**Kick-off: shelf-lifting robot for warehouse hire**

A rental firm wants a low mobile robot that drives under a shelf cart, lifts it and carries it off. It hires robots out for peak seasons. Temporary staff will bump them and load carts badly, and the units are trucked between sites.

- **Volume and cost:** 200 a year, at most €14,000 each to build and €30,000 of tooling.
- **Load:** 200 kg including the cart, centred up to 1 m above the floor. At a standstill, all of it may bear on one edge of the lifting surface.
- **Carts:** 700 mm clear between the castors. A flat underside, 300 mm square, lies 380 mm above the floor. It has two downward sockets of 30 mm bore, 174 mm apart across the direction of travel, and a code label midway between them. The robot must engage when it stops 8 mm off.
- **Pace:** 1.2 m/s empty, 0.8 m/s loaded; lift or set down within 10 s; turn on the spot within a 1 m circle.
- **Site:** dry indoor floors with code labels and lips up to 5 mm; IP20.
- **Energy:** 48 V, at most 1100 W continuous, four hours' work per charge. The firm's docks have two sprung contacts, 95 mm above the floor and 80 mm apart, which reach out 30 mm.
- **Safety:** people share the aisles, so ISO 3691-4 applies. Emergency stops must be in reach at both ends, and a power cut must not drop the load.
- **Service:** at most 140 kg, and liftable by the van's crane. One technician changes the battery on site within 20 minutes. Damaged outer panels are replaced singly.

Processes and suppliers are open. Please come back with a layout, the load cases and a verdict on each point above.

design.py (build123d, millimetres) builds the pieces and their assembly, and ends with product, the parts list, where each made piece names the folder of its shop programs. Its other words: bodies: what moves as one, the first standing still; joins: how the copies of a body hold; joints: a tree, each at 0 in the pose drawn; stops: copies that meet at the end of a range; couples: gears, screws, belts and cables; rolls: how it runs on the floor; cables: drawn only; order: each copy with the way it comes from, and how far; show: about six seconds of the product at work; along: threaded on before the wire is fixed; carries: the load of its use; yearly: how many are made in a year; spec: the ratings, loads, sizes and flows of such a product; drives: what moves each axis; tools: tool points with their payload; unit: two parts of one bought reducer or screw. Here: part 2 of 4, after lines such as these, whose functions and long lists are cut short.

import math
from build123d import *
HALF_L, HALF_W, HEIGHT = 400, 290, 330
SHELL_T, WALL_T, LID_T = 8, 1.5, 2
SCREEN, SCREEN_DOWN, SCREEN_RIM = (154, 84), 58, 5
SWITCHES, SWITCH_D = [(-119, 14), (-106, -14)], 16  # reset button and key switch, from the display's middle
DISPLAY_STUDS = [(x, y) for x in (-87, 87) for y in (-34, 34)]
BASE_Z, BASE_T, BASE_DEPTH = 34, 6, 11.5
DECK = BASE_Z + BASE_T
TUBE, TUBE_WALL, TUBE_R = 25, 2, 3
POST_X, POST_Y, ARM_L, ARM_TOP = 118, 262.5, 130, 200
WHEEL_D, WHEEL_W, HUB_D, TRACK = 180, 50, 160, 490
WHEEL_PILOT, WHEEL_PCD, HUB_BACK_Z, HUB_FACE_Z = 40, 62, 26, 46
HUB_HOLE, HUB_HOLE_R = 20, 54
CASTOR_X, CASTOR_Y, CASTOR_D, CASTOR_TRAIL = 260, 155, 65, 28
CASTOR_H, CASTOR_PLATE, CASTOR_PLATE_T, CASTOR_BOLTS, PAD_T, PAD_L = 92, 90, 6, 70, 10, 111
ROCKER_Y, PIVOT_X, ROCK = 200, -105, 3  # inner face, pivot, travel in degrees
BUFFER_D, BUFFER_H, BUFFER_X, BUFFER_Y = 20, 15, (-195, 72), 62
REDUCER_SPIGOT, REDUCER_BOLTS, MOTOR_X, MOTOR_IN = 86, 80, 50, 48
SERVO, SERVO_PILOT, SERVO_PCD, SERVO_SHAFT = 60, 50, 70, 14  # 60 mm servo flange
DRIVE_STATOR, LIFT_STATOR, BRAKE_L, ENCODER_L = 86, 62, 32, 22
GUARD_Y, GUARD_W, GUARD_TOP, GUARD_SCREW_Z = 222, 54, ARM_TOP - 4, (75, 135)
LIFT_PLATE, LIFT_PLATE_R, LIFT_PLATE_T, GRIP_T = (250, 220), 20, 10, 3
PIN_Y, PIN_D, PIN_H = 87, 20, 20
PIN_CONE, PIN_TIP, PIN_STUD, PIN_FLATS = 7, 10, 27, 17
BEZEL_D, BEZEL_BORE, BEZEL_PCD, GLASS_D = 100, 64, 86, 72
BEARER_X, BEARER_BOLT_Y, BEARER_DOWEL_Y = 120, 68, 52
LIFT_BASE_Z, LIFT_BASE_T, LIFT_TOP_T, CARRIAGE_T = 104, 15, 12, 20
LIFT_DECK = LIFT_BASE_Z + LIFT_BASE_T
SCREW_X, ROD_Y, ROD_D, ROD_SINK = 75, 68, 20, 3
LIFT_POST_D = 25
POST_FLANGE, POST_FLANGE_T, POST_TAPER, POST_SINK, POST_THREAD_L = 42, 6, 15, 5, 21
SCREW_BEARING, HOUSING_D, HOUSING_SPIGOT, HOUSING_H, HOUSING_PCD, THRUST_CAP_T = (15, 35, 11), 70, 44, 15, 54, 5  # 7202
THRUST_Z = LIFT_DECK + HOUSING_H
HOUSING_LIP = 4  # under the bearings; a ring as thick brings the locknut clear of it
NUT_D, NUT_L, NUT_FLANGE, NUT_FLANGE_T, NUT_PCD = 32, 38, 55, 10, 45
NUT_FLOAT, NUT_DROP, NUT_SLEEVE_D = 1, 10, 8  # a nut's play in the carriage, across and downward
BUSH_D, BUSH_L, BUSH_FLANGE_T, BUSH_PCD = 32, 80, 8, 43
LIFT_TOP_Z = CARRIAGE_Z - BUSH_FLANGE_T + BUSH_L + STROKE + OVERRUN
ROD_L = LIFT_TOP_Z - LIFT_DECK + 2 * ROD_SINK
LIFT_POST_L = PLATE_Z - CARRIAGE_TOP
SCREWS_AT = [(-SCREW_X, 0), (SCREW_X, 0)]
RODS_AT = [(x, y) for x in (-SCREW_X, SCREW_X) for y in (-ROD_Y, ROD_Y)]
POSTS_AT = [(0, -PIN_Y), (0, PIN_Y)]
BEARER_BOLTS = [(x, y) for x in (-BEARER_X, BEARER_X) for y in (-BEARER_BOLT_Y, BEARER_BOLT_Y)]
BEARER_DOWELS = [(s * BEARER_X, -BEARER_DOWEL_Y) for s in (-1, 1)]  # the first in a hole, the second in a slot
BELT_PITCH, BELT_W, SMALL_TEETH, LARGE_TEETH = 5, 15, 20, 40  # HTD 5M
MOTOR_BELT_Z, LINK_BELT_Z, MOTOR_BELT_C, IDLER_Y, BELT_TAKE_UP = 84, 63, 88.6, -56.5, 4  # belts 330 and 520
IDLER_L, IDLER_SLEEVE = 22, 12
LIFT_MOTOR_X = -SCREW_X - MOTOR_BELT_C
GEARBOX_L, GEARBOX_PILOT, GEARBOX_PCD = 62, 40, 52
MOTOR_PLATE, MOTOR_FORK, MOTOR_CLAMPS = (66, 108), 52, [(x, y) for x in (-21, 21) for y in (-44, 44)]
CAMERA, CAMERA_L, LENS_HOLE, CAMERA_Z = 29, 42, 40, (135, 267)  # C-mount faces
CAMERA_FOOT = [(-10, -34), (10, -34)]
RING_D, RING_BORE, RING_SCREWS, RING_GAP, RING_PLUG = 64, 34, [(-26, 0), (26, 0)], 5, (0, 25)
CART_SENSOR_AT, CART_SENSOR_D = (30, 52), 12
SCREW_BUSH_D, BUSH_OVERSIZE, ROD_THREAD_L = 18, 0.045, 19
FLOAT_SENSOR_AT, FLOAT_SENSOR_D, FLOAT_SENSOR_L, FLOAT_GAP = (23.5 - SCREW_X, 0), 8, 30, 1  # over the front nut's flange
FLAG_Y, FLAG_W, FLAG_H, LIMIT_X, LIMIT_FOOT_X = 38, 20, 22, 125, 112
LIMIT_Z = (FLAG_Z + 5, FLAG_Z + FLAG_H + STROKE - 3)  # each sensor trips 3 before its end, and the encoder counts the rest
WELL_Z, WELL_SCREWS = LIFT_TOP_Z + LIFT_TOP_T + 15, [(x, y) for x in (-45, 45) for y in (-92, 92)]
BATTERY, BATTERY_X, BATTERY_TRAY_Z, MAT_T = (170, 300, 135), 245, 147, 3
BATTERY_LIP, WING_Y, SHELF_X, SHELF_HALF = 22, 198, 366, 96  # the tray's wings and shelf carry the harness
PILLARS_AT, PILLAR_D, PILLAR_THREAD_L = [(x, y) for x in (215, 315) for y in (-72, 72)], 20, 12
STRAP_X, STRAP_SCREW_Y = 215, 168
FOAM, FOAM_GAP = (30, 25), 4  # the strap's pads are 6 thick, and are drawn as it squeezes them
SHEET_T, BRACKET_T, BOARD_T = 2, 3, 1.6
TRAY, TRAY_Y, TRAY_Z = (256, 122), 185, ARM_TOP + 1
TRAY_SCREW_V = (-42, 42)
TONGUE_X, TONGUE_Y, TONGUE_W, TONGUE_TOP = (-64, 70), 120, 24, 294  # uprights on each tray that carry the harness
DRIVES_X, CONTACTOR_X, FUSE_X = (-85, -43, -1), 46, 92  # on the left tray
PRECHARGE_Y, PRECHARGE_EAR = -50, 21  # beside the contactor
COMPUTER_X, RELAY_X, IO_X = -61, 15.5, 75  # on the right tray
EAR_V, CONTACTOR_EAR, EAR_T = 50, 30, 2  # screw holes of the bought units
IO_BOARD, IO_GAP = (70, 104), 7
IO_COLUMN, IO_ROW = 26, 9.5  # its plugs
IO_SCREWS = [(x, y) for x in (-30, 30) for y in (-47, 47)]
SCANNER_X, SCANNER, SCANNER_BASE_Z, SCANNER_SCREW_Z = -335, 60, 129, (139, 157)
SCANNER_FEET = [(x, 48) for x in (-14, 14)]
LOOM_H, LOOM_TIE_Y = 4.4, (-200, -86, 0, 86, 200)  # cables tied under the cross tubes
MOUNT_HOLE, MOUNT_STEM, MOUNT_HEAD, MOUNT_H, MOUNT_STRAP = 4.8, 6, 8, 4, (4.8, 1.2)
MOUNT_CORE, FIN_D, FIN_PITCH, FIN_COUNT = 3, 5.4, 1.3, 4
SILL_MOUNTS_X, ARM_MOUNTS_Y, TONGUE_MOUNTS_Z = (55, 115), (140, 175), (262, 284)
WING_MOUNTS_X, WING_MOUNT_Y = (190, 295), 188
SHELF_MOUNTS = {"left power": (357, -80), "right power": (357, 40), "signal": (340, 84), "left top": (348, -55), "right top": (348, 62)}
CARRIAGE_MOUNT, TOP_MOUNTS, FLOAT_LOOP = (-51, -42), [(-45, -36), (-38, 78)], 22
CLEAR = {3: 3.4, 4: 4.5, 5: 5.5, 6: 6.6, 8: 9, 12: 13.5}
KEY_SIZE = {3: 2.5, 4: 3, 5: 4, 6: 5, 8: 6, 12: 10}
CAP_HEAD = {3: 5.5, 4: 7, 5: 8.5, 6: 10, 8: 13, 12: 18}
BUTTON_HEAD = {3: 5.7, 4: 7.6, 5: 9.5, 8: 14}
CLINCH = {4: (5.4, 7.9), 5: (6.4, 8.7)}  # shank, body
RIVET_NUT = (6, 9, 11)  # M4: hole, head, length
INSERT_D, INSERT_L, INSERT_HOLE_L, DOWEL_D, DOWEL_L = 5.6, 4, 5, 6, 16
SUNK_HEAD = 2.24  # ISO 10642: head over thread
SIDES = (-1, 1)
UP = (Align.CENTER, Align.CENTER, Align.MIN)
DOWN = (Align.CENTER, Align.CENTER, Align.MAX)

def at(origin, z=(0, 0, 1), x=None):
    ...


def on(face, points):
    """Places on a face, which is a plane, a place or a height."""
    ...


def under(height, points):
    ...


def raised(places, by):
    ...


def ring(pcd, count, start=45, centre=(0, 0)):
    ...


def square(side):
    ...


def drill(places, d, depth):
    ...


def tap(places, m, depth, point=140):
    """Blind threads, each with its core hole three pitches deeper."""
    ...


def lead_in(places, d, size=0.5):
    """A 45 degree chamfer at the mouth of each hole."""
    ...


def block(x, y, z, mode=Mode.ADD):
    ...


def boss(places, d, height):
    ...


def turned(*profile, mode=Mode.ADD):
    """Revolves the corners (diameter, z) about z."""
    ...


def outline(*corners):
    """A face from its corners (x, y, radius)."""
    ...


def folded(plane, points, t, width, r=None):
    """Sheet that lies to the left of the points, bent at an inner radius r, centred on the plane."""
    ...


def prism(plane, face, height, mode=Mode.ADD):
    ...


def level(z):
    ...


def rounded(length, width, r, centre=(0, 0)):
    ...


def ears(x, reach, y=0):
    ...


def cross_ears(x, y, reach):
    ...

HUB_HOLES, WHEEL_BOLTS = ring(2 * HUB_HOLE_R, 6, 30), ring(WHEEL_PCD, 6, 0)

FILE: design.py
def make_wheel_hub():
    rim = HUB_D - 18
    with BuildPart() as hub:
        turned((HUB_D, 0), (HUB_D, WHEEL_W), (rim + 6, WHEEL_W), (rim - 2, HUB_FACE_Z), (WHEEL_PILOT, HUB_FACE_Z), (WHEEL_PILOT, HUB_BACK_Z + 0.5),
               (WHEEL_PILOT + 1, HUB_BACK_Z), (rim - 6, HUB_BACK_Z), (rim, HUB_BACK_Z - 3), (rim, 1), (rim + 2, 0))
        drill(on(HUB_FACE_Z, HUB_HOLES), HUB_HOLE, WHEEL_W)
        drill(on(HUB_FACE_Z, WHEEL_BOLTS), CLEAR[8], WHEEL_W)
    return hub.part


def make_tyre():
    with BuildPart() as tyre:
        turned((HUB_D, 0), (WHEEL_D, 0), (WHEEL_D, WHEEL_W), (HUB_D, WHEEL_W))
        fillet(tyre.edges().filter_by(GeomType.CIRCLE).group_by(SortBy.RADIUS)[-1], 4)
    return tyre.part


GUARD_X = POST_X - TUBE / 2 - 1


def make_wheel_guard():
    half = [(GUARD_X, GUARD_SCREW_Z[0] - 13), (GUARD_X, GUARD_TOP - 40), (GUARD_X - 40, GUARD_TOP)]
    with BuildPart() as guard:
        folded(Plane.XZ, half + [(-x, z) for x, z in half[::-1]], WALL_T, GUARD_W)
        drill([at((s * GUARD_X, POST_Y - GUARD_Y - GUARD_W / 2, z), (s, 0, 0)) for s in SIDES for z in GUARD_SCREW_Z], 5, WALL_T)
    return guard.part


# ======================================================================== Lift
HOUSING_SCREWS = [p for c in SCREWS_AT for p in ring(HOUSING_PCD, 4, centre=c)]
NUT_SCREWS = [p for c in SCREWS_AT for p in ring(NUT_PCD, 2, 90, c)]
BUSH_SCREWS = [p for c in RODS_AT for p in ring(BUSH_PCD, 4, centre=c)]
CLAMP_SCREWS = [(LIFT_MOTOR_X + x, y) for x, y in MOTOR_CLAMPS]
DOWEL_SLOT = (3, DOWEL_D + 0.1)
LIMIT_FOOT = ears(LIMIT_FOOT_X, 10, FLAG_Y)
LIMIT_THREADS = [at((LIMIT_X + BRACKET_T, s * 9, z - LIFT_DECK), (1, 0, 0)) for z in LIMIT_Z for s in SIDES]
CAMERA_SCREWS = [(x, z) for z in (CAMERA_Z[0] + CAMERA_L / 2, CAMERA_Z[1] - CAMERA_L / 2) for x in (-10, 10)]


def make_lift_base():  # seats H7 for housings (0.04 play) and rods (h6)
    t, tongue, wide = LIFT_BASE_T, LIFT_MOTOR_X - 37, MOTOR_PLATE[1] / 2
    half = [(BEARER_X + 10, 90, 8), (-BEARER_X - 10, 90, 8), (-BEARER_X - 10, wide, 10), (tongue, wide, 8), (tongue, MOTOR_FORK / 2, 3), (LIFT_MOTOR_X + 29, MOTOR_FORK / 2, 6)]
    with BuildPart() as base:
        with BuildSketch():
            add(outline(*half, *[(x, -y, r) for x, y, r in half[::-1]]))
            with Locations((0, IDLER_Y)):  # the idler slides to tension the link belt
                SlotCenterToCenter(2 * BELT_TAKE_UP, CLEAR[8], rotation=90, mode=Mode.SUBTRACT)
            with Locations(BEARER_DOWELS[1]):
                SlotCenterToCenter(*DOWEL_SLOT, mode=Mode.SUBTRACT)
        extrude(amount=t)
        for spots, d in ((SCREWS_AT, HOUSING_SPIGOT), ([(0, 0)], LENS_HOLE), (RODS_AT + BEARER_BOLTS, CLEAR[8]), (BEARER_DOWELS[:1], DOWEL_D), (CLAMP_SCREWS, 6), (HOUSING_SCREWS, 5),
                         (CAMERA_FOOT + LIMIT_FOOT, 4), (RING_SCREWS, 3)):
            drill(on(t, spots), d, t)
        drill(on(t, RODS_AT), ROD_D, ROD_SINK)
        lead_in(on(t, SCREWS_AT), HOUSING_SPIGOT)
        lead_in(on(t, RODS_AT), ROD_D)
        lead_in(under(0, BEARER_DOWELS[:1]), DOWEL_D)
    return base.part


def make_motor_plate():  # slides with the gearbox to tension its belt, and is clamped from above
    with BuildPart() as plate:
        with BuildSketch():
            RectangleRounded(*MOTOR_PLATE, 6)
            with Locations(*MOTOR_CLAMPS):
                SlotCenterToCenter(2 * BELT_TAKE_UP, CLEAR[6], mode=Mode.SUBTRACT)
        extrude(amount=BRACKET_T)
        drill(on(BRACKET_T, [(0, 0)]), GEARBOX_PILOT + 0.2, BRACKET_T)
        drill(on(BRACKET_T, ring(GEARBOX_PCD, 4)), CLEAR[5], BRACKET_T)
    return plate.part


def make_carriage():  # seats H7 for guide bushes (0.02 play) and posts (0.04); it lies on the nuts' flanges, and their sleeves pass through it
    t = CARRIAGE_T
    with BuildPart() as carriage:
        with BuildSketch():
            RectangleRounded(208, 2 * PIN_Y + POST_FLANGE, 20)
            RectangleRounded(84, 124, 10, mode=Mode.SUBTRACT)  # the cameras stand in it
        extrude(amount=t)
        for spots, d in ((RODS_AT, BUSH_D), (SCREWS_AT, NUT_D + NUT_FLOAT), (POSTS_AT, CLEAR[12]), (NUT_SCREWS, NUT_SLEEVE_D + NUT_FLOAT), (BUSH_SCREWS, 5),
                         ([FLOAT_SENSOR_AT], FLOAT_SENSOR_D), ([CARRIAGE_MOUNT], MOUNT_HOLE)):
            drill(on(t, spots), d, t)
        drill(on(t, POSTS_AT), LIFT_POST_D, POST_SINK)
        lead_in(on(t, POSTS_AT), LIFT_POST_D)
        lead_in(under(0, RODS_AT), BUSH_D)
        lead_in(under(0, SCREWS_AT), NUT_D + NUT_FLOAT)
    return carriage.part


def make_lift_top():  # seats H7 for rods (h6) and pressed bushes
    t, notch = LIFT_TOP_T, POST_FLANGE + 2
    with BuildPart() as top:
        with BuildSketch():
            RectangleRounded(196, 216, 20)
            with Locations(*[(0, s * (PIN_Y + notch / 2)) for s in SIDES]):  # the posts run free
                SlotCenterToCenter(notch, notch, rotation=90, mode=Mode.SUBTRACT)
        extrude(amount=t)
        for spots, d in ((SCREWS_AT, SCREW_BUSH_D), ([(0, 0)], LENS_HOLE), (RODS_AT, CLEAR[8]), ([CART_SENSOR_AT], CART_SENSOR_D), (WELL_SCREWS, 4), (RING_SCREWS, 3), (TOP_MOUNTS, MOUNT_HOLE)):
            drill(on(t, spots), d, t)
        drill(under(0, RODS_AT), ROD_D, ROD_SINK)
        lead_in(under(0, RODS_AT), ROD_D)
        lead_in(under(0, SCREWS_AT), SCREW_BUSH_D)
    return top.part


def make_lift_well():  # shuts the lid's opening while the plate is up
    x, y = LIFT_PLATE[0] / 2 + 3, LIFT_PLATE[1] / 2 + 8
    rim, relief = HEIGHT - LID_T - 1 - WELL_Z, 2 * WALL_T + 1
    with BuildPart() as well:
        for plane, reach, width in ((Plane.XZ, x, y), (Plane.YZ, y, x)):
            folded(plane, [(-reach, rim), (-reach, 0), (reach, 0), (reach, rim)], WALL_T, 2 * (width - relief))
        for spots, d in (([(0, 0)], RING_D + 2), (POSTS_AT, POST_FLANGE + 3), ([CART_SENSOR_AT], CART_SENSOR_D + 4), (WELL_SCREWS, 5)):
            drill(on(WALL_T, spots), d, WALL_T)
    return well.part


def make_guide_rod():  # ground shafting h6
    d, length = ROD_D, ROD_L
    with BuildPart() as rod:
        turned((0, 0), (d - 2, 0), (d, 1), (d, length - 1), (d - 2, length), (0, length))
        tap(on(length, [(0, 0)]) + under(0, [(0, 0)]), 8, ROD_THREAD_L)
    return rod.part


def make_lift_post():  # under 35 kN of preload each flange stays shut to 200 Nm; 200 kg on the plate's edge gives it 123
    top, spigot, foot = LIFT_POST_L, LIFT_POST_D - 0.04, 1 - POST_SINK
    end = [(POST_FLANGE - 1, 0), (POST_FLANGE, 0.5), (POST_FLANGE, POST_FLANGE_T), (LIFT_POST_D, POST_FLANGE_T + POST_TAPER)]
    with BuildPart() as post:
        turned((0, foot), (spigot - 1, foot), (spigot, foot + 0.5), (spigot, 0), *end, *[(d, top - z) for d, z in end[::-1]], (0, top))
        tap(on(top, [(0, 0)]) + under(foot, [(0, 0)]), 12, POST_THREAD_L)
    return post.part


def make_bearing_housing():  # bore H7 for two bearings 7202, back to back
    _, bore, width = SCREW_BEARING
    floor, end, spigot = HOUSING_H - 2 * width, HOUSING_H - 2 * width - HOUSING_LIP, HOUSING_SPIGOT - 0.04
    with BuildPart() as housing:
        turned((30, end), (spigot - 1, end), (spigot, end + 0.5), (spigot, 0), (HOUSING_D - 1, 0), (HOUSING_D, 0.5), (HOUSING_D, HOUSING_H - 0.5), (HOUSING_D - 1, HOUSING_H),
               (bore + 1, HOUSING_H), (bore, HOUSING_H - 0.5), (bore, floor), (30, floor))
        drill(on(HOUSING_H, ring(HOUSING_PCD, 4)), CLEAR[5], HOUSING_H)
    return housing.part


def countersink(places, m):
    """For ISO 10642 heads."""
    with Locations(*places):
        Cone(m / 2, SUNK_HEAD * m / 2, (SUNK_HEAD - 1) * m / 2, align=DOWN, mode=Mode.SUBTRACT)


def make_thrust_cap():  # also the lift's lower stop
    with BuildPart() as cap:
        Cylinder(HOUSING_D / 2, THRUST_CAP_T, align=UP)
        drill(on(THRUST_CAP_T, [(0, 0)]), 29, THRUST_CAP_T)
        drill(on(THRUST_CAP_T, ring(HOUSING_PCD, 4)), CLEAR[5], THRUST_CAP_T)
        countersink(on(THRUST_CAP_T, ring(HOUSING_PCD, 4)), 5)
    return cap.part


def make_lift_plate():
    t = LIFT_PLATE_T
    with BuildPart() as plate:
        prism(level(0), rounded(*LIFT_PLATE, LIFT_PLATE_R), t)
        for spots, d in (([(0, 0)], GLASS_D + 1), (POSTS_AT, 12.5), ([CART_SENSOR_AT], CART_SENSOR_D), (ring(BEZEL_PCD, 4), 3)):
            drill(on(t, spots), d, t)
    return plate.part


def make_grip_pad():
    with BuildPart() as pad:
        prism(level(0), rounded(*LIFT_PLATE, LIFT_PLATE_R), GRIP_T)
        for spots, d in (([(0, 0)], BEZEL_D + 0.6), (POSTS_AT, PIN_D + 1), ([CART_SENSOR_AT], CART_SENSOR_D)):
            drill(on(GRIP_T, spots), d, GRIP_T)
    return pad.part


def make_window_bezel():
    with BuildPart() as bezel:
        turned((BEZEL_BORE, 0), (BEZEL_D, 0), (BEZEL_D, GRIP_T), (BEZEL_BORE, GRIP_T))
        drill(on(GRIP_T, ring(BEZEL_PCD, 4)), CLEAR[3], GRIP_T)
        countersink(on(GRIP_T, ring(BEZEL_PCD, 4)), 3)
    return bezel.part


def make_coupling_pin():  # straight, so that no socket catches under it; its cone finds a 30 mouth from 10 aside, and the M12 stud draws the plate onto the post
    with BuildPart() as pin:
        turned((0, -PIN_STUD), (9.6, -PIN_STUD), (12, 1.2 - PIN_STUD), (12, 0), (PIN_D, 0), (PIN_D, PIN_H - PIN_CONE), (PIN_TIP, PIN_H), (0, PIN_H))
        for s in SIDES:
            block((-12, 12), (s * PIN_FLATS / 2, s * PIN_D), (GRIP_T, PIN_H), Mode.SUBTRACT)
    return pin.part


def make_camera_bracket():
    back = -CAMERA / 2
    with BuildPart() as bracket:
        folded(Plane.YZ, [(CAMERA_FOOT[0][1] - 10, 0), (back, 0), (back, CAMERA_SCREWS[-1][1] - LIFT_DECK + 10)], BRACKET_T, 36)
        drill(on(BRACKET_T, CAMERA_FOOT), CLEAR[4], BRACKET_T)
        drill([at((x, back, z - LIFT_DECK), (0, 1, 0)) for x, z in CAMERA_SCREWS], CLEAR[3], BRACKET_T)
    return bracket.part


def make_limit_bracket():
    back = LIMIT_X + BRACKET_T
    with BuildPart() as bracket:
        folded(Plane.XZ, [(LIMIT_FOOT_X - 6, 0), (back, 0), (back, LIMIT_Z[1] - LIFT_DECK + 12)], BRACKET_T, 36)
        drill(on(BRACKET_T, ears(LIMIT_FOOT_X, 10)), CLEAR[4], BRACKET_T)
        drill(LIMIT_THREADS, 3, BRACKET_T)
    return bracket.part


def make_flag():  # screwed to the rear nut's sleeves, so that the sensors read the nuts; it also holds the carriage captive there
    face, edge = LIMIT_X - 11.5 - SCREW_X, FLAG_Y + FLAG_W / 2  # 2.5 from the sensors
    with BuildPart() as flag:
        prism(level(0), outline((-18, -32, 6), (18, -32, 6), (30, FLAG_Y - FLAG_W, 6), (30, edge, 0), (-18, edge, 6)), SHEET_T)
        folded(Plane.XZ.offset(-FLAG_Y), [(25, 0), (face, 0), (face, FLAG_H)], SHEET_T, FLAG_W)
        drill(on(SHEET_T, [(0, 0)]), 24, SHEET_T)  # round the lead screw
        drill(on(SHEET_T, ring(NUT_PCD, 2, 90)), CLEAR[5], SHEET_T)
    return flag.part


def make_ring_light():
    with BuildPart() as board:
        turned((RING_BORE, 0), (RING_D, 0), (RING_D, BOARD_T), (RING_BORE, BOARD_T))
        drill(on(BOARD_T, RING_SCREWS), 3.2, BOARD_T)
    return board.part


# ======================================================================== Trays and brackets
PILLAR_SPOTS = [(x - BATTERY_X, y) for x, y in PILLARS_AT]
POWER_EARS = [p for x in (*DRIVES_X, FUSE_X) for p in ears(x, EAR_V)] + ears(CONTACTOR_X, CONTACTOR_EAR) + cross_ears(CONTACTOR_X, PRECHARGE_Y, PRECHARGE_EAR)
SIGNAL_EARS = [p for x in (COMPUTER_X - 36, COMPUTER_X + 36, RELAY_X) for p in ears(x, EAR_V)]
TRAY_SCREWS = [(s * POST_X, v) for s in SIDES for v in TRAY_SCREW_V]
IO_SPOTS = [(IO_X + x, y) for x, y in IO_SCREWS]
WING_MOUNTS = [(x, s * WING_MOUNT_Y) for s in SIDES for x in WING_MOUNTS_X]


def make_battery_tray():
    half, wide, lip = BATTERY[0] / 2 + 1 + SHEET_T, STRAP_SCREW_Y + 12, BATTERY[1] / 2 - SHELF_HALF - 4
    flat, shelf = half - 3 * SHEET_T, SHELF_X - BATTERY_X
    side = [(-flat, WING_Y, 6), (flat, WING_Y, 6), (flat, SHELF_HALF, 0), (shelf, SHELF_HALF, 6)]
    with BuildPart() as tray:
        prism(level(0), outline(*side, *[(x, -y, r) for x, y, r in side[::-1]]), SHEET_T)
        folded(Plane.XZ, [(-half, BATTERY_LIP), (-half, 0), (0, 0)], SHEET_T, 2 * wide)
        for s in SIDES:  # the rear lip stands to each side of the shelf
            folded(Plane.XZ.offset(s * (BATTERY[1] - lip) / 2), [(0, 0), (half, 0), (half, BATTERY_LIP)], SHEET_T, lip)
        drill(on(SHEET_T, [(x - BATTERY_X, y) for x, y in WING_MOUNTS + list(SHELF_MOUNTS.values())]), MOUNT_HOLE, SHEET_T)
        drill(on(SHEET_T, PILLAR_SPOTS), CLEAR[5], SHEET_T)
        drill(on(SHEET_T, ears(STRAP_X - BATTERY_X, STRAP_SCREW_Y)), CLINCH[5][0], SHEET_T)
    return tray.part


def make_battery_mat():
    with BuildPart() as mat:
        prism(level(0), rounded(BATTERY[0] - 4, BATTERY[1] - 4, 6), MAT_T)
        drill(on(MAT_T, PILLAR_SPOTS), 12, MAT_T)
    return mat.part


def make_battery_strap():
    t = BRACKET_T
    leg, top = BATTERY[1] / 2 + 1 + t, MAT_T + BATTERY[2] + FOAM_GAP + t
    half = [(STRAP_SCREW_Y + 9, t), (leg, t), (leg, top)]
    with BuildPart() as strap:
        folded(Plane.YZ, half + [(-y, z) for y, z in half[::-1]], t, FOAM[0])
        drill(on(t, ears(0, STRAP_SCREW_Y)), 6, t)
    return strap.part


def tray(side, nuts):
    face = side * (TONGUE_Y - TRAY_Y)
    back = face - side * BRACKET_T
    prism(level(0), rounded(*TRAY, 6), BRACKET_T)
    for x in TONGUE_X:
        folded(Plane.YZ.offset(x), [(back, TONGUE_TOP - TRAY_Z), (back, 0), (0, 0)][::side], BRACKET_T, TONGUE_W)
        drill([at((x, face, z - TRAY_Z), (0, side, 0)) for z in TONGUE_MOUNTS_Z], MOUNT_HOLE, BRACKET_T)
    drill(on(BRACKET_T, TRAY_SCREWS), 5, BRACKET_T)
    drill(on(BRACKET_T, nuts), CLINCH[4][0], BRACKET_T)


def make_power_tray():
    with BuildPart() as plate:
        tray(-1, POWER_EARS)
    return plate.part


def make_signal_tray():
    with BuildPart() as plate:
        tray(1, SIGNAL_EARS)
        drill(on(BRACKET_T, IO_SPOTS), 4.2, BRACKET_T)
    return plate.part


def make_io_board():
    with BuildPart() as board:
        prism(level(0), rounded(*IO_BOARD, 3), BOARD_T)
        drill(on(BOARD_T, IO_SCREWS), 3.2, BOARD_T)
    return board.part


def make_scanner_bracket():
    pivot, slot = (z - DECK for z in SCANNER_SCREW_Z)
    cheek = Plane.XZ.offset(-SCANNER / 2 - BRACKET_T)
    with BuildPart() as bracket:
        folded(Plane.YZ, [(SCANNER / 2, slot + 9), (SCANNER / 2, 0), (SCANNER_FEET[0][1] + 12, 0)], BRACKET_T, 50)
        drill(on(BRACKET_T, SCANNER_FEET), CLEAR[5], BRACKET_T)
        with BuildSketch(cheek):
            with Locations((0, pivot)):
                Circle(CLEAR[4] / 2)
            with Locations((0, slot)):
                SlotCenterToCenter(3, CLEAR[4])  # sets the scanner's tilt
        extrude(amount=BRACKET_T, mode=Mode.SUBTRACT)
    return bracket.part


# ======================================================================== Bought units unless they stand in the covers
OUTPUT_FACE = TRACK / 2 - WHEEL_W / 2 + HUB_BACK_Z - ROCKER_Y
MOTOR_FACE = at((MOTOR_X, 0, -MOTOR_IN), (-1, 0, 0), (0, 0, 1))  # in the reducer's coordinates
GEARBOX_MOTOR_FACE = Pos(0, 0, -GEARBOX_L)


def hub_screw(radius):
    return at((0, radius, 9), (0, 1, 0))


def motor_adapter(face):
    """A gearbox's flange for a 60 mm servo."""
    prism(Plane(face), rounded(SERVO + 2, SERVO + 2, 5), 14)
    turn = face * Rot(180, 0, 0)
    drill([turn], SERVO_PILOT, 3.5)
    drill([turn], 26, 35)
    drill(on(turn, ring(SERVO_PCD, 4)), 5, 12)
    drill([face * hub_screw(SERVO)], 5, SERVO - 5)  # the key's way to the hub screw


def make_reducer():
    with BuildPart() as case:
        prism(level(-12), rounded(100, 100, 12), 12)
        prism(level(-MOTOR_IN - 36), rounded(72, 72, 8), MOTOR_IN + 24)
        turned((0, 0), (REDUCER_SPIGOT - 0.04, 0), (REDUCER_SPIGOT - 0.04, 11), (REDUCER_SPIGOT - 2, 12), (0, 12))
        motor_adapter(MOTOR_FACE)
        turned((0, 12), (70, 12), (70, -10), (56, -10), (56, -62), (30.1, -62), (30.1, -76), (0, -76), mode=Mode.SUBTRACT)
        drill(on(0, square(REDUCER_BOLTS)), 8, 12)
    return case.part


def make_reducer_output():
    f, pilot = OUTPUT_FACE, WHEEL_PILOT - 0.04
    with BuildPart() as output:
        turned((0, -75.9), (30, -75.9), (30, -41), (44, -34), (54, -34), (54, -9.9), (69.9, -9.9), (69.9, 12.1), (78, 12.1), (78, f), (pilot, f), (pilot, f + 9), (pilot - 2, f + 10), (0, f + 10))
        drill(on(f, WHEEL_BOLTS), 8, 18)
    return output.part


def make_gear_input():
    with BuildPart() as pinion:
        turned((SERVO_SHAFT, 4), (25.9, 4), (25.9, 28), (18, 28), (12, 34), (0, 34), (0, 26), (SERVO_SHAFT, 26))
        block((0, 9.2), (-2.5, 2.5), (4, 26), Mode.SUBTRACT)
        drill([hub_screw(13)], 4, 10)
    return pinion.part


def servo_section(top, length):
    with BuildSketch() as section:
        RectangleRounded(SERVO, SERVO, 4)
        with Locations(*square(SERVO - 6)):
            Circle(9, mode=Mode.SUBTRACT)  # the driver's way to the flange screws
    prism(level(top - length), section.face(), length)


def servo_case(stator):
    with BuildPart() as case:
        prism(level(-8), rounded(SERVO, SERVO, 4), 8)
        servo_section(-8, stator - 8)
        boss([Location()], SERVO_PILOT - 0.04, 3)
        block((SERVO / 2, SERVO / 2 + 13), (-8, 8), (-30, -12))  # power plug
        drill(on(0, ring(SERVO_PCD, 4)), CLEAR[5], 8)
        drill(on(3, [(0, 0)]), SERVO_SHAFT + 0.1, stator + 3)
        drill(on(-12, [(0, 0)]), 36, stator - 20)
    return case.part


def make_servo_brake():
    with BuildPart() as brake:
        servo_section(0, BRAKE_L)
        block((SERVO / 2, SERVO / 2 + 11), (-6, 6), (-22, -10))  # brake plug
        drill([Location()], SERVO_SHAFT + 0.1, BRAKE_L)
        drill(on(-8, [(0, 0)]), 45, 4)
    return brake.part


def make_servo_encoder():
    with BuildPart() as encoder:
        turned((0, -ENCODER_L), (50, -ENCODER_L), (56, 3 - ENCODER_L), (56, 0), (40, 0), (40, 6 - ENCODER_L), (0, 6 - ENCODER_L))
        block((24, SERVO / 2 + 13), (-6, 6), (-17, -3))  # encoder plug
    return encoder.part


def servo_rotor(stator):
    d, disc, end = SERVO_SHAFT, -stator - 8.1, -stator - BRAKE_L - 8
    with BuildPart() as rotor:
        turned((0, 25), (d - 1, 25), (d, 24.5), (d, -12.1), (35, -12.1), (35, 8.1 - stator), (d, 8.1 - stator), (d, disc), (44, disc), (44, disc - 3.8), (d, disc - 3.8),
               (d, end), (34, end), (34, end - 1.5), (0, end - 1.5))
        block((0, 9), (-2.5, 2.5), (6, 23))  # key
    return rotor.part


def make_gearbox():
    with BuildPart() as case:
        turned((0, 3), (GEARBOX_PILOT, 3), (GEARBOX_PILOT, 0), (62, 0), (62, 14 - GEARBOX_L), (0, 14 - GEARBOX_L))
        motor_adapter(GEARBOX_MOTOR_FACE)
        turned((0, 3), (17.1, 3), (17.1, -10), (44, -10), (44, -33.1), (0, -33.1), mode=Mode.SUBTRACT)
        drill(on(0, ring(GEARBOX_PCD, 4)), 5, 12)
    return case.part


def make_gearbox_output():
    with BuildPart() as output:
        turned((0, -27.8), (12.4, -27.8), (17.6, -33), (43, -33), (43, -10.1), (17, -10.1), (17, 15), (SERVO_SHAFT, 15), (SERVO_SHAFT, 42), (SERVO_SHAFT - 1, 42.5), (0, 42.5))
        block((0, 9), (-2.5, 2.5), (17, 40))  # key
    return output.part


PULLEY_L, PULLEY_MID, KEY_L, KEY_FLOOR = 28, 18, 20, 3.5
KEYS_Z = (LINK_BELT_Z - 4, MOTOR_BELT_Z + 4)


def pitch_radius(teeth):
    return teeth * BELT_PITCH / (2 * math.pi)


def toothed_rim(teeth, middle):
    """The grooved drum between its two flanges."""
    tip, half = pitch_radius(teeth) - 0.57, BELT_W / 2 + 1
    groove = outline((0.3, 1.63, 0), (-2.16, 1.52, 1.4), (-2.16, -1.52, 1.4), (0.3, -1.63, 0))
    with BuildSketch() as section:
        Circle(tip)
        with PolarLocations(tip, teeth):
            add(groove, mode=Mode.SUBTRACT)
    prism(level(middle - half), section.face(), 2 * half)
    boss(on(middle - half - 1.5, [(0, 0)]) + on(middle + half, [(0, 0)]), round(2 * tip + 7), 1.5)


def pulley(teeth, bore, hub, key):
    with BuildPart() as wheel:
        toothed_rim(teeth, PULLEY_MID)
        boss([Location()], hub, 8)
        drill(on(PULLEY_L, [(0, 0)]), bore, PULLEY_L)
        block((0, bore / 2 + 0.45 * key), (-key / 2, key / 2), (0, PULLEY_L), Mode.SUBTRACT)
        drill([at((0, hub, 4), (0, 1, 0))], 4, hub - 3)
    return wheel.part


def make_idler_wheel():
    with BuildPart() as wheel:
        toothed_rim(SMALL_TEETH, IDLER_L / 2)
        drill(on(IDLER_L, [(0, 0)]), IDLER_SLEEVE + 0.1, IDLER_L)
    return wheel.part

def belt(*wheels):
    """HTD 5M, anticlockwise round the wheels (x, y, teeth), with a tooth on the first one's -x side."""
    circles = [(Vector(x, y), pitch_radius(teeth)) for x, y, teeth in wheels]
    pairs = list(zip(circles, circles[1:] + circles[:1]))
    leaving = [math.atan2((b - a).Y, (b - a).X) - math.acos((ra - rb) / (b - a).length) for (a, ra), (b, rb) in pairs]
    # For each wheel: its middle and radius, the angle at which the belt meets it, the wrap, and the straight that follows.
    laps = [(a, ra, come, (go - come) % math.tau, math.sqrt((b - a).length ** 2 - (ra - rb) ** 2)) for ((a, ra), (b, rb)), come, go in zip(pairs, leaving[-1:] + leaving, leaving)]
    length = sum(r * wrap + span for _, r, _, wrap, span in laps)
    count, first = round(length / BELT_PITCH), laps[0][1] * ((math.pi - laps[0][2]) % math.tau)

    def beside(centre, r, angle, along=0):
        return centre + Vector(r, along).rotate(Axis.Z, math.degrees(angle))

    def point(s, h):  # s along the pitch line, h outside it
        s %= length
        for centre, r, come, wrap, span in laps:
            if s <= r * wrap + span:
                return beside(centre, r + h, come + min(s / r, wrap), max(s - r * wrap, 0))
            s -= r * wrap + span

    tooth = [(-1.7, -0.6), (-1.2, -1.9), (-0.5, -2.5), (0.5, -2.5), (1.2, -1.9), (1.7, -0.6)]
    inside = Wire.make_polygon([point(first + k * length / count + u, h) for k in range(count) for u, h in tooth])
    arcs = [Edge.make_three_point_arc(*[beside(centre, r + 1.2, come + k * wrap / 2) for k in range(3)]) for centre, r, come, wrap, _ in laps]
    back = Wire(arcs + [Edge.make_line(a @ 1, b @ 0) for a, b in zip(arcs, arcs[1:] + arcs[:1])])
    with BuildPart() as loop:
        prism(level(-BELT_W / 2), Face(back, [inside]), BELT_W)
    return loop.part


SCREW_STEP = MOTOR_BELT_Z + PULLEY_MID


def make_lead_screw():  # Tr20 x 4, ends machined; drawn at its height in the robot
    foot, journal, top = LINK_BELT_Z - PULLEY_MID - 1, SCREW_BEARING[0], LIFT_TOP_Z + LIFT_TOP_T
    with BuildPart() as screw:
        turned((0, foot), (11, foot), (12, foot + 0.5), (12, SCREW_STEP), (journal, SCREW_STEP), (journal, THRUST_Z), (20, THRUST_Z), (20, LIFT_TOP_Z - 5),
               (11.95, LIFT_TOP_Z - 5), (11.95, top - 1), (10, top), (0, top))
        for z in KEYS_Z:
            prism(Plane.YZ.offset(KEY_FLOOR), rounded(4, KEY_L, 1.9, (0, z)), 4, Mode.SUBTRACT)
        hex_socket(top, 6, 8)  # holds it against its locknut
    return screw.part


PARALLEL_KEY_B = 4  # width
PARALLEL_KEY_H = 4  # height
PARALLEL_KEY_L = 20  # length over the round ends
PARALLEL_KEY_CHAMFER = 0.2  # chamfer of the long edges


def make_parallel_key_key():
    with BuildPart() as key:
        with BuildSketch():
            SlotOverall(PARALLEL_KEY_L, PARALLEL_KEY_B)
        extrude(amount=PARALLEL_KEY_H)
        chamfer(key.faces().sort_by(Axis.Z)[0].edges() + key.faces().sort_by(Axis.Z)[-1].edges(), PARALLEL_KEY_CHAMFER)
    return key.part


def make_lead_nut():  # floats under the carriage; two screwed sleeves keep it from turning, and pull the carriage down once it has dropped
    with BuildPart() as nut:
        turned((20, -NUT_FLANGE_T), (NUT_FLANGE, -NUT_FLANGE_T), (NUT_FLANGE, 0), (NUT_D - 0.04, 0), (NUT_D - 0.04, NUT_L - NUT_FLANGE_T - 1), (NUT_D - 2, NUT_L - NUT_FLANGE_T), (20, NUT_L - NUT_FLANGE_T))
        drill(on(0, ring(NUT_PCD, 2, 90)), 5, NUT_FLANGE_T)
    return nut.part


def make_guide_bush():
    bore, top = ROD_D + 0.08, BUSH_L - BUSH_FLANGE_T
    with BuildPart() as bush:
        turned((bore, -BUSH_FLANGE_T), (54, -BUSH_FLANGE_T), (54, 0), (BUSH_D - 0.02, 0), (BUSH_D - 0.02, top - 1), (BUSH_D - 2, top), (bore, top))
        drill(under(-BUSH_FLANGE_T, ring(BUSH_PCD, 4)), CLEAR[5], BUSH_FLANGE_T)
        drill(under(-BUSH_FLANGE_T, ring(BUSH_PCD, 4)), 9, 5.1)
    return bush.part


def flanged_bush(bore, seat, length, flange, t):
    outside = seat + BUSH_OVERSIZE
    with BuildPart() as bush:
        turned((bore, t), (flange, t), (flange, 0), (outside, 0), (outside, t - length + 0.6), (outside - 0.6, t - length), (bore, t - length))
    return bush.part


def bearing_ring(size, outer):
    bore, outside, width = size
    split = bore + 0.32 * (outside - bore)
    with BuildPart() as race:
        if outer:
            turned((split + 0.1, 0), (outside - 0.6, 0), (outside, 0.3), (outside, width - 0.3), (outside - 0.6, width), (split + 0.1, width))
        else:
            turned((bore, 0), (split, 0), (split, width), (bore, width))
    return race.part


def locknut(d, outside, height):
    """DIN 981, its narrow face on z = 0."""
    with BuildPart() as nut:
        turned((d, 0), (d + 6, 0), (outside, 1.5), (outside, height), (d, height))
        with PolarLocations(outside / 2, 4):
            Box(4, 4, 3 * height, mode=Mode.SUBTRACT)
    return nut.part


def make_castor_plate():
    t = CASTOR_PLATE_T
    with BuildPart() as plate:
        prism(level(-t), rounded(CASTOR_PLATE, CASTOR_PLATE, 10), t)
        turned((0, -t), (54, -t), (54, -18), (16, -18), (16, -22), (24, -22), (24, -24), (0, -24))
        drill(on(0, square(CASTOR_BOLTS)), CLEAR[8], t)
    return plate.part


CASTOR_AXLE = (CASTOR_TRAIL, 0, CASTOR_D / 2 - CASTOR_H)


def make_castor_fork():
    x, _, z = CASTOR_AXLE
    with BuildPart() as fork:
        turned((16.1, -18.02), (56, -18.02), (56, -24), (24.2, -24), (24.2, -21.9), (16.1, -21.9))
        for s in SIDES:
            prism(Plane.XZ.offset(s * 24 - 2), outline((-14, -18.02, 0), (-14, -30, 4), (x - 6, z - 14, 10), (x + 14, z - 8, 10), (22, -18.02, 0)), 4)
        boss([at((x, -27, z), (0, 1, 0))], 10, 54)
        boss([at((x, s * 26, z), (0, s, 0)) for s in SIDES], 16, 2)
    return fork.part


def make_castor_wheels():
    half = [(10.1, 21.9), (20, 21.9), (24, 18), (44, 18), (48, 21), (CASTOR_D - 4, 21), (CASTOR_D, 19), (CASTOR_D, 3), (CASTOR_D - 4, 1), (20, 1)]
    with BuildPart() as wheels:
        turned(*half, *[(d, -z) for d, z in half[::-1]])
    return wheels.part


def make_buffer():
    with BuildPart() as buffer:
        turned((0, -BASE_T), (6, -BASE_T), (6, 0), (BUFFER_D, 0), (BUFFER_D, BUFFER_H), (0, BUFFER_H))
    return buffer.part


def make_battery():
    length, width, height = BATTERY
    with BuildPart() as pack:
        prism(Plane.YZ.offset(-length / 2), rounded(width, height, 5, (0, height / 2)), length)
        block((-78, -52), (-125, -85), (height, height + 14))  # power plug
        block((-72, -56), (-width / 2 - 8, -width / 2), (106, 118))  # CAN socket
        block((length / 2, length / 2 + 8), (52, 68), (91, 103))  # socket of the switch input
        for s in SIDES:
            block((10, 40), (s * 40, s * 130), (height - 18, height), Mode.SUBTRACT)  # hand holds
    return pack.part


# Sockets on the units' tops, about their middles.
DRIVE_PORTS = {name: (0, 14 * k - 35) for k, name in enumerate(("supply", "stop, STO and 24 V", "encoder", "motor", "encoder out", "bus"))}
FUSE_PORTS = {name: (0, 16 * (k - 2)) for k, name in enumerate(("battery", "contactor", "service", "charger", "converter"))}
CONTACTOR_PORTS = {"in": (11, -11), "out": (-11, -11), "coil and mirror": (0, 11)}
DIODE_PORTS = {"plus": (8, -9), "minus": (8, 9), "out": (-8, -9), "sense": (-8, 9)}
PRECHARGE_PORTS = {"bridge": (0, -8), "coil and mirror": (0, 8)}
COMPUTER_PORTS = {"scanner": (-40, -30), "bus": (-22, -30), "floor camera": (10, -30), "cart camera": (28, -30), "supply": (40, 30), "display": (40, 10), "antenna": (40, -10)}
RELAY_PORTS = {name: (x, 16 * (k - 2)) for x, column in (
    (-15, ("front edge", "front stop", "scanner", "lift brake", "wheel brakes")),
    (0, ("supply", "left encoder", "right encoder", "drives", "contactor")),
    (15, ("lift down", "rear edge", "console", "board", "rear stop"))) for k, name in enumerate(column)}
CONVERTER_PORTS = {"in": (10, -28), "out": (10, 28)}
IMU_PORTS = {"data": (0, 10)}
IO_PORTS = {name: (x * IO_COLUMN, (k - 4) * IO_ROW) for x, column in (
    (-1, ("float", "left sonar", "right sonar", "cart light", "supply", "front left lamp", "relay", "front right lamp", "computer")),
    (1, ("cart sensor", "upper limit", "floor light", "inertial", "charger", "button", "rear left lamp", "rear right lamp"))) for k, name in enumerate(column)}
DRIVE_H, FUSE_H, CONTACTOR_H, PRECHARGE_H, COMPUTER_H, RELAY_H, CONVERTER_H, DIODE_H, IMU_H, SOCKET_H = 56, 32, 50, 30, 44, 50, 32, 24, 16, 8


def unit(length, width, height, ports, holes, fins=0):
    """A cased unit on a foot plate, with keyed sockets on top."""
    reach = max(y for _, y in holes) + 6
    with BuildPart() as case:
        prism(level(0), rounded(length, 2 * reach, 3), EAR_T)
        prism(level(0), rounded(length, width, 3), height)
        for k in range(fins):
            for s in SIDES:
                block((s * (length / 2 - 3), s * length / 2), (6 - width / 2, width / 2 - 6), (6 + 7 * k, 10 + 7 * k), Mode.SUBTRACT)
        for x, y in ports:
            prism(level(height), outline((x - 7, y - 6, 0), (x + 4, y - 6, 0), (x + 7, y - 3, 0), (x + 7, y + 6, 0), (x - 7, y + 6, 0)), SOCKET_H)
        drill(on(EAR_T, holes), CLEAR[4], EAR_T)
    return case.part


def make_scanner():
    with BuildPart() as scanner:
        prism(level(0), rounded(SCANNER, SCANNER, 6), 46)
        turned((0, 46), (56, 46), (48, 80), (52, 80), (52, 86), (0, 86))
        block((SCANNER / 2, SCANNER / 2 + 12), (-20, 20), (8, 24))
        drill([at((0, s * SCANNER / 2, z - SCANNER_BASE_Z), (0, s, 0)) for s in SIDES for z in SCANNER_SCREW_Z], 4, 7)
    return scanner.part


def make_camera():
    with BuildPart() as camera:
        prism(level(-CAMERA_L), rounded(CAMERA, CAMERA, 2), CAMERA_L)
        turned((0, 0), (25, 0), (25, 6), (28, 6), (28, 30), (22, 30), (20, 28), (0, 28))
        block((-6, 6), (-6, 6), (-CAMERA_L - 12, -CAMERA_L))
        drill([at((x, -CAMERA / 2, -CAMERA_L / 2), (0, -1, 0)) for x in (-10, 10)], 3, 5)
    return camera.part


def make_limit_sensor():  # its screws lie flush with the face, which the flag sweeps
    holes = on(9, [(-9, 0), (9, 0)])
    with BuildPart() as sensor:
        prism(level(0), rounded(28, 16, 2), 9)
        drill(holes, 3.2, 9)
        countersink(holes, 3)
    return sensor.part


def barrel(d, length, rim=0):
    """A threaded sensor or button, its face at z = 0 and its body on +z."""
    with BuildPart() as body:
        turned((0, 0), (d, 0), (d, length - 8), (d - 4, length - 8), (d - 4, length), (0, length))
        if rim:
            turned((0, -0.5), (d - 3, -0.5), (d - 2, -1.5), (rim - 2, -1.5), (rim, 0), (0, 0))
    return body.part


def make_key_switch():
    with BuildPart() as switch:
        add(barrel(SWITCH_D, 26, 19))
        block((-0.8, 0.8), (-3.5, 3.5), (-1, 8), Mode.SUBTRACT)  # keyway
    return switch.part


def make_service_socket():
    with BuildPart() as socket:
        add(barrel(SWITCH_D, 22))
        turned((0, -3), (10, -3), (10, -8), (SWITCH_D, -8), (SWITCH_D, -3), (20, -3), (20, 0), (0, 0))
    return socket.part


def make_display():
    with BuildPart() as display:
        prism(level(-LID_T), rounded(*SCREEN, 3), LID_T + 1.5)
        prism(level(0), rounded(SCREEN[0] - 2 * SCREEN_RIM, SCREEN[1] - 2 * SCREEN_RIM, 1), 1.5, Mode.SUBTRACT)
        prism(level(-LID_T - 2), rounded(184, 96, 4), 2)
        prism(level(-14), rounded(164, 90, 3), 10)
        drill(on(-LID_T, DISPLAY_STUDS), CLEAR[3], 2)
    return display.part


def slab(length, width, r, height):
    with BuildPart() as part:
        prism(level(0), rounded(length, width, r), height)
    return part.part


def disc(d, height, bore=0):
    with BuildPart() as part:
        turned((bore, 0), (d, 0), (d, height), (bore, height))
    return part.part


EMERGENCY_STOP_D = 22  # threaded body in the hole
EMERGENCY_STOP_COLLAR = 29.5  # collar diameter
EMERGENCY_STOP_COLLAR_H = 11  # collar height
EMERGENCY_STOP_HEAD = 40  # mushroom head diameter
EMERGENCY_STOP_HEAD_H = 19  # head height
EMERGENCY_STOP_RISE = 39  # head's top above the panel, without a key
EMERGENCY_STOP_TRAVEL = 5  # travel to the latch
EMERGENCY_STOP_KEY_D = 0  # lock barrel in the head, 0 for twist release
EMERGENCY_STOP_PANEL = 2  # panel thickness that it is drawn for
EMERGENCY_STOP_MAX_PANEL = 5  # thickest panel
EMERGENCY_STOP_NUT = 29  # fixing ring diameter
EMERGENCY_STOP_NUT_H = 6  # fixing ring height
EMERGENCY_STOP_DEEP = 47  # depth behind the panel's front, without solder tabs
EMERGENCY_STOP_BLOCK_W = 10  # width of one contact block
EMERGENCY_STOP_BLOCK_L = 38  # length of the contact blocks
EMERGENCY_STOP_BLOCKS = 2  # contact blocks side by side
EMERGENCY_STOP_SCREW = 5.5  # head of a terminal screw, turned from behind (0: solder tabs)
EMERGENCY_STOP_TERM_W = 0  # solder tab's width (0: screw terminals)
EMERGENCY_STOP_TERM_T = 0  # solder tab's thickness
EMERGENCY_STOP_TERM_L = 0  # solder tab's length


def make_emergency_stop_body():
    with BuildPart() as body:
        Cylinder(EMERGENCY_STOP_COLLAR / 2, EMERGENCY_STOP_COLLAR_H, align=(Align.CENTER, Align.CENTER, Align.MIN))
        fillet(body.edges().group_by(Axis.Z)[-1], 1.2)
        Cylinder(EMERGENCY_STOP_D / 2, EMERGENCY_STOP_MAX_PANEL + EMERGENCY_STOP_NUT_H + 2, rotation=(180, 0, 0), align=(Align.CENTER, Align.CENTER, Align.MIN))
        with Locations((0, 0, EMERGENCY_STOP_COLLAR_H)):
            Cylinder(0.41 * EMERGENCY_STOP_D + 0.15, 2 * EMERGENCY_STOP_TRAVEL + 2, mode=Mode.SUBTRACT)  # the head's stem slides here
    return body.part


def make_emergency_stop_head():
    with BuildPart() as head:
        with Locations((0, 0, EMERGENCY_STOP_RISE - EMERGENCY_STOP_HEAD_H / 2)):
            Cylinder(EMERGENCY_STOP_HEAD / 2, EMERGENCY_STOP_HEAD_H)
        fillet(head.edges().group_by(Axis.Z)[-1], 0.5 * EMERGENCY_STOP_HEAD_H)
        fillet(head.edges().group_by(Axis.Z)[0], 1.5)
        with Locations((0, 0, EMERGENCY_STOP_COLLAR_H - 0.8)):
            Cylinder(0.41 * EMERGENCY_STOP_D, EMERGENCY_STOP_RISE - EMERGENCY_STOP_COLLAR_H - 2, align=(Align.CENTER, Align.CENTER, Align.MIN))
        if EMERGENCY_STOP_KEY_D:
            with Locations((0, 0, EMERGENCY_STOP_RISE - 1)):
                Cylinder(EMERGENCY_STOP_KEY_D / 2, 5, align=(Align.CENTER, Align.CENTER, Align.MIN))
            with Locations((0, 0, EMERGENCY_STOP_RISE + 4)):
                Box(2, 0.55 * EMERGENCY_STOP_KEY_D, 6, mode=Mode.SUBTRACT)  # keyway
        else:
            with BuildSketch(Plane.XY.offset(EMERGENCY_STOP_RISE)):  # arrows that show the way to turn
                for a in (0, 120, 240):
                    SlotArc(CenterArc((0, 0), 0.19 * EMERGENCY_STOP_HEAD, a, 60), 0.035 * EMERGENCY_STOP_HEAD)
                    with Locations(Location((0.19 * EMERGENCY_STOP_HEAD * math.cos(math.radians(a)), 0.19 * EMERGENCY_STOP_HEAD * math.sin(math.radians(a)), 0), (0, 0, a + 30))):
                        RegularPolygon(0.07 * EMERGENCY_STOP_HEAD, 3)
            extrude(amount=-0.7, mode=Mode.SUBTRACT)
    return head.part


def make_emergency_stop_nut():
    with BuildPart() as nut:
        with Locations((0, 0, -EMERGENCY_STOP_PANEL - EMERGENCY_STOP_NUT_H / 2)):
            Cylinder(EMERGENCY_STOP_NUT / 2, EMERGENCY_STOP_NUT_H)
            with PolarLocations(EMERGENCY_STOP_NUT / 2, 12):
                Cylinder(0.05 * EMERGENCY_STOP_NUT, EMERGENCY_STOP_NUT_H, mode=Mode.SUBTRACT)
            Cylinder(EMERGENCY_STOP_D / 2, EMERGENCY_STOP_NUT_H, mode=Mode.SUBTRACT)
    return nut.part


def make_emergency_stop_contacts():
    top = -EMERGENCY_STOP_MAX_PANEL - EMERGENCY_STOP_NUT_H - 2
    with BuildPart() as contacts:
        with Locations((0, 0, top - 3)):
            Box(EMERGENCY_STOP_COLLAR, EMERGENCY_STOP_COLLAR, 6)  # coupling on the body's end
        fillet(contacts.edges().filter_by(Axis.Z), 2)
        with Locations((0, 0, (top - 6 - EMERGENCY_STOP_DEEP) / 2)):
            with GridLocations(EMERGENCY_STOP_BLOCK_W, 0, EMERGENCY_STOP_BLOCKS, 1):
                Box(EMERGENCY_STOP_BLOCK_W - 0.3, EMERGENCY_STOP_BLOCK_L, EMERGENCY_STOP_DEEP + top - 6)
        if EMERGENCY_STOP_SCREW:
            with GridLocations(EMERGENCY_STOP_BLOCK_W, EMERGENCY_STOP_BLOCK_L, EMERGENCY_STOP_BLOCKS, 2):
                with Locations((0, 0, 8 - EMERGENCY_STOP_DEEP)):
                    Box(4.5, 12, 4.5, mode=Mode.SUBTRACT)  # the wire goes in at the block's end
            with GridLocations(EMERGENCY_STOP_BLOCK_W, EMERGENCY_STOP_BLOCK_L - 10, EMERGENCY_STOP_BLOCKS, 2):
                with Locations((0, 0, -EMERGENCY_STOP_DEEP)):
                    Cylinder(EMERGENCY_STOP_SCREW / 2 + 0.5, 6, mode=Mode.SUBTRACT)
                with Locations((0, 0, 2.2 - EMERGENCY_STOP_DEEP)):
                    Cylinder(EMERGENCY_STOP_SCREW / 2, 2.4)  # terminal screw, sunk
                with Locations((0, 0, 1 - EMERGENCY_STOP_DEEP)):
                    Box(EMERGENCY_STOP_SCREW, 1, 1.6, mode=Mode.SUBTRACT)
        else:
            with Locations((0, 0, -EMERGENCY_STOP_DEEP - EMERGENCY_STOP_TERM_L / 2)):
                with GridLocations(EMERGENCY_STOP_BLOCK_W, EMERGENCY_STOP_BLOCK_L - 1.6 * EMERGENCY_STOP_TERM_W, EMERGENCY_STOP_BLOCKS, 2):
                    Box(EMERGENCY_STOP_TERM_W, EMERGENCY_STOP_TERM_T, EMERGENCY_STOP_TERM_L)
    return contacts.part


# ======================================================================== Fasteners
def hex_socket(top, across, depth):
    with BuildSketch(level(top)) as socket:
        RegularPolygon(across / 2, 6, major_radius=False)
    extrude(socket.sketch, -depth, mode=Mode.SUBTRACT)


def shank(m, length):
    return (0, -length), (m - 0.8, -length), (m, 0.4 - length)


def cap_screw(m, length):  # ISO 4762
    with BuildPart() as screw:
        turned(*shank(m, length), (m, 0), (CAP_HEAD[m], 0), (CAP_HEAD[m], 0.9 * m), (CAP_HEAD[m] - 0.2 * m, m), (0, m))
        hex_socket(m, KEY_SIZE[m], 0.55 * m)
    return screw.part


def button_screw(m, length):  # ISO 7380
    d = BUTTON_HEAD[m]
    with BuildPart() as screw:
        turned(*shank(m, length), (m, 0), (d, 0), (d, 0.1 * m), (0.8 * d, 0.38 * m), (0.5 * d, 0.55 * m), (0, 0.55 * m))
        hex_socket(0.55 * m, 0.62 * m, 0.35 * m)
    return screw.part


def flat_screw(m, length):  # ISO 10642
    with BuildPart() as screw:
        turned(*shank(m, length), (m, -0.62 * m), (SUNK_HEAD * m, 0), (0, 0))
        hex_socket(0, 0.62 * m, 0.4 * m)
    return screw.part


def set_screw(length):  # ISO 4026 M4
    with BuildPart() as screw:
        turned(*shank(4, length), (4, 0), (0, 0))
        hex_socket(0, 2, 2)
    return screw.part


def make_tapping_screw():  # 2.9 x 9.5
    with BuildPart() as screw:
        turned((0, -9.5), (0.6, -9.5), (2.9, -7.2), (2.9, 0), (5.5, 0), (5.5, 1.4), (3.6, 2.4), (0, 2.4))
    return screw.part


def hex_nut(d, across, height):
    with BuildPart() as nut:
        with BuildSketch():
            RegularPolygon(across / 2, 6, major_radius=False)
            Circle(d / 2, mode=Mode.SUBTRACT)
        extrude(amount=height)
    return nut.part


def clinch_nut(m):
    neck, body = CLINCH[m]
    with BuildPart() as nut:
        turned((m, -0.9), (neck, -0.9), (neck, 0), (body, 0), (body, 2), (m, 2))
    return nut.part


def make_rivet_nut():  # M4, as set
    hole, head, length = RIVET_NUT
    with BuildPart() as nut:
        turned((4.7, 1), (head, 1), (head, 0), (hole, 0), (hole, 1 - length), (4, 1 - length), (4, -5.5), (4.7, -5.5))
    return nut.part


def make_insert():  # its knurl of 6.3 is drawn at the size of the hole that it melts into
    with BuildPart() as insert:
        turned((4, -INSERT_L), (INSERT_D, -INSERT_L), (INSERT_D, 0), (4, 0))
    return insert.part


def make_cable_tie():  # as drawn tight round a cross tube and the cables under it
    height, t, width = TUBE + LOOM_H, 1.1, 3.6
    with BuildPart() as tie:
        prism(level(-width / 2), rounded(TUBE + 2 * t, height + 2 * t, TUBE_R + t, (0, -LOOM_H / 2)), width)
        block((TUBE / 2, TUBE / 2 + 4.5), (-17, -11), (-3, 3))  # its head
        prism(level(-width), rounded(TUBE, height, TUBE_R, (0, -LOOM_H / 2)), 2 * width, Mode.SUBTRACT)
    return tie.part


def tie_mount(bore):  # as drawn tight round its cables, which run along x; the foot's fins fold back in the hole
    width, t = MOUNT_STRAP
    axis = [at((-width / 2, 0, MOUNT_H + bore / 2), (1, 0, 0))]
    fins = [(d, k * FIN_PITCH - MOUNT_STEM + z) for k in range(FIN_COUNT) for d, z in ((MOUNT_CORE, 0), (FIN_D, 0.8), (FIN_D, 1.1), (MOUNT_CORE, 0.6))]
    with BuildPart() as mount:
        turned((0, -MOUNT_STEM), *fins, (MOUNT_CORE, 0), (0, 0))
        prism(level(0), rounded(MOUNT_HEAD, MOUNT_HEAD, 1), MOUNT_H - t / 2)
        boss(axis, bore + 2 * t, width)
        drill(raised(axis, width), bore, width)
    return mount.part


RING_TERMINAL_BARE_HOLE = 6.4  # hole in the palm
RING_TERMINAL_BARE_B = 10  # palm width
RING_TERMINAL_BARE_T = 1.7  # palm thickness
RING_TERMINAL_BARE_L = 23  # length overall
RING_TERMINAL_BARE_TUBE = 5.5  # tube diameter
RING_TERMINAL_BARE_INNER = 3.8  # tube bore
RING_TERMINAL_BARE_BARREL = 8  # tube length for the crimp


def make_ring_terminal_bare_lug():
    end = RING_TERMINAL_BARE_L - RING_TERMINAL_BARE_B / 2
    with BuildPart() as lug:
        with BuildSketch():
            Circle(RING_TERMINAL_BARE_B / 2)
            with Locations((RING_TERMINAL_BARE_B / 4, 0)):
                Rectangle(RING_TERMINAL_BARE_B / 2 + 0.2, RING_TERMINAL_BARE_B)
            Circle(RING_TERMINAL_BARE_HOLE / 2, mode=Mode.SUBTRACT)
        extrude(amount=RING_TERMINAL_BARE_T)
        with BuildSketch(Plane.YZ.offset(RING_TERMINAL_BARE_B / 2)):  # the flat palm opens into the tube
            with Locations((0, RING_TERMINAL_BARE_T / 2)):
                RectangleRounded(RING_TERMINAL_BARE_B, RING_TERMINAL_BARE_T, 0.2 * RING_TERMINAL_BARE_T)
        with BuildSketch(Plane.YZ.offset(end - RING_TERMINAL_BARE_BARREL)):
            with Locations((0, RING_TERMINAL_BARE_TUBE / 2)):
                RectangleRounded(RING_TERMINAL_BARE_TUBE, RING_TERMINAL_BARE_TUBE, RING_TERMINAL_BARE_TUBE / 2 - 0.02)  # as good as round
        loft()
        with BuildSketch(Plane.YZ.offset(end - RING_TERMINAL_BARE_BARREL)):
            with Locations((0, RING_TERMINAL_BARE_TUBE / 2)):
                Circle(RING_TERMINAL_BARE_TUBE / 2)
        extrude(amount=RING_TERMINAL_BARE_BARREL)
        with BuildSketch(Plane.YZ.offset(end)):
            with Locations((0, RING_TERMINAL_BARE_TUBE / 2)):
                Circle(RING_TERMINAL_BARE_INNER / 2)
        extrude(amount=-RING_TERMINAL_BARE_BARREL, mode=Mode.SUBTRACT)
        with Locations((end - RING_TERMINAL_BARE_BARREL + 1.3, 0, RING_TERMINAL_BARE_TUBE)):
            Cylinder(0.8, RING_TERMINAL_BARE_TUBE, mode=Mode.SUBTRACT)  # to see that the wire is home
    return lug.part


RUBBER_GROMMET_HOLE = 8  # hole in the panel
RUBBER_GROMMET_T = 1.5  # panel thickness
RUBBER_GROMMET_BORE = 5  # bore, for the cable
RUBBER_GROMMET_OD = 12  # flange diameter
RUBBER_GROMMET_F = 1.8  # flange thickness, each side
RUBBER_GROMMET_H = 5.1  # height over all
RUBBER_GROMMET_SKIN = 0  # skin that closes the bore at the outer face, 0 if open


def make_rubber_grommet_grommet():
    with BuildPart() as grommet:
        with Locations((0, 0, RUBBER_GROMMET_F / 2), (0, 0, -RUBBER_GROMMET_T - RUBBER_GROMMET_F / 2)):
            Cylinder(RUBBER_GROMMET_OD / 2, RUBBER_GROMMET_F)
        fillet(grommet.edges(), 0.4 * RUBBER_GROMMET_F)
        with Locations((0, 0, -RUBBER_GROMMET_T / 2)):
            Cylinder(RUBBER_GROMMET_HOLE / 2, RUBBER_GROMMET_T)  # the groove that the panel sits in
        with Locations((0, 0, RUBBER_GROMMET_F - RUBBER_GROMMET_SKIN)):
            Cylinder(RUBBER_GROMMET_BORE / 2, RUBBER_GROMMET_H - RUBBER_GROMMET_SKIN, align=(Align.CENTER, Align.CENTER, Align.MAX), mode=Mode.SUBTRACT)
        rims = grommet.edges().filter_by(GeomType.CIRCLE).filter_by(lambda e: abs(e.radius - RUBBER_GROMMET_BORE / 2) < 0.01).sort_by(Axis.Z)
        fillet(rims[:1] if RUBBER_GROMMET_SKIN else rims, 0.2 * RUBBER_GROMMET_F)
    return grommet.part


HEXAGON_STANDOFF_MALE_M = 4  # both threads, major diameter
HEXAGON_STANDOFF_MALE_PITCH = 0.7  # thread pitch
HEXAGON_STANDOFF_MALE_L = 15  # length of the hexagon, the height that it gives
HEXAGON_STANDOFF_MALE_STUD = 8  # stud length
HEXAGON_STANDOFF_MALE_AF = 7  # width across flats
HEXAGON_STANDOFF_MALE_DEPTH = 8  # female thread depth
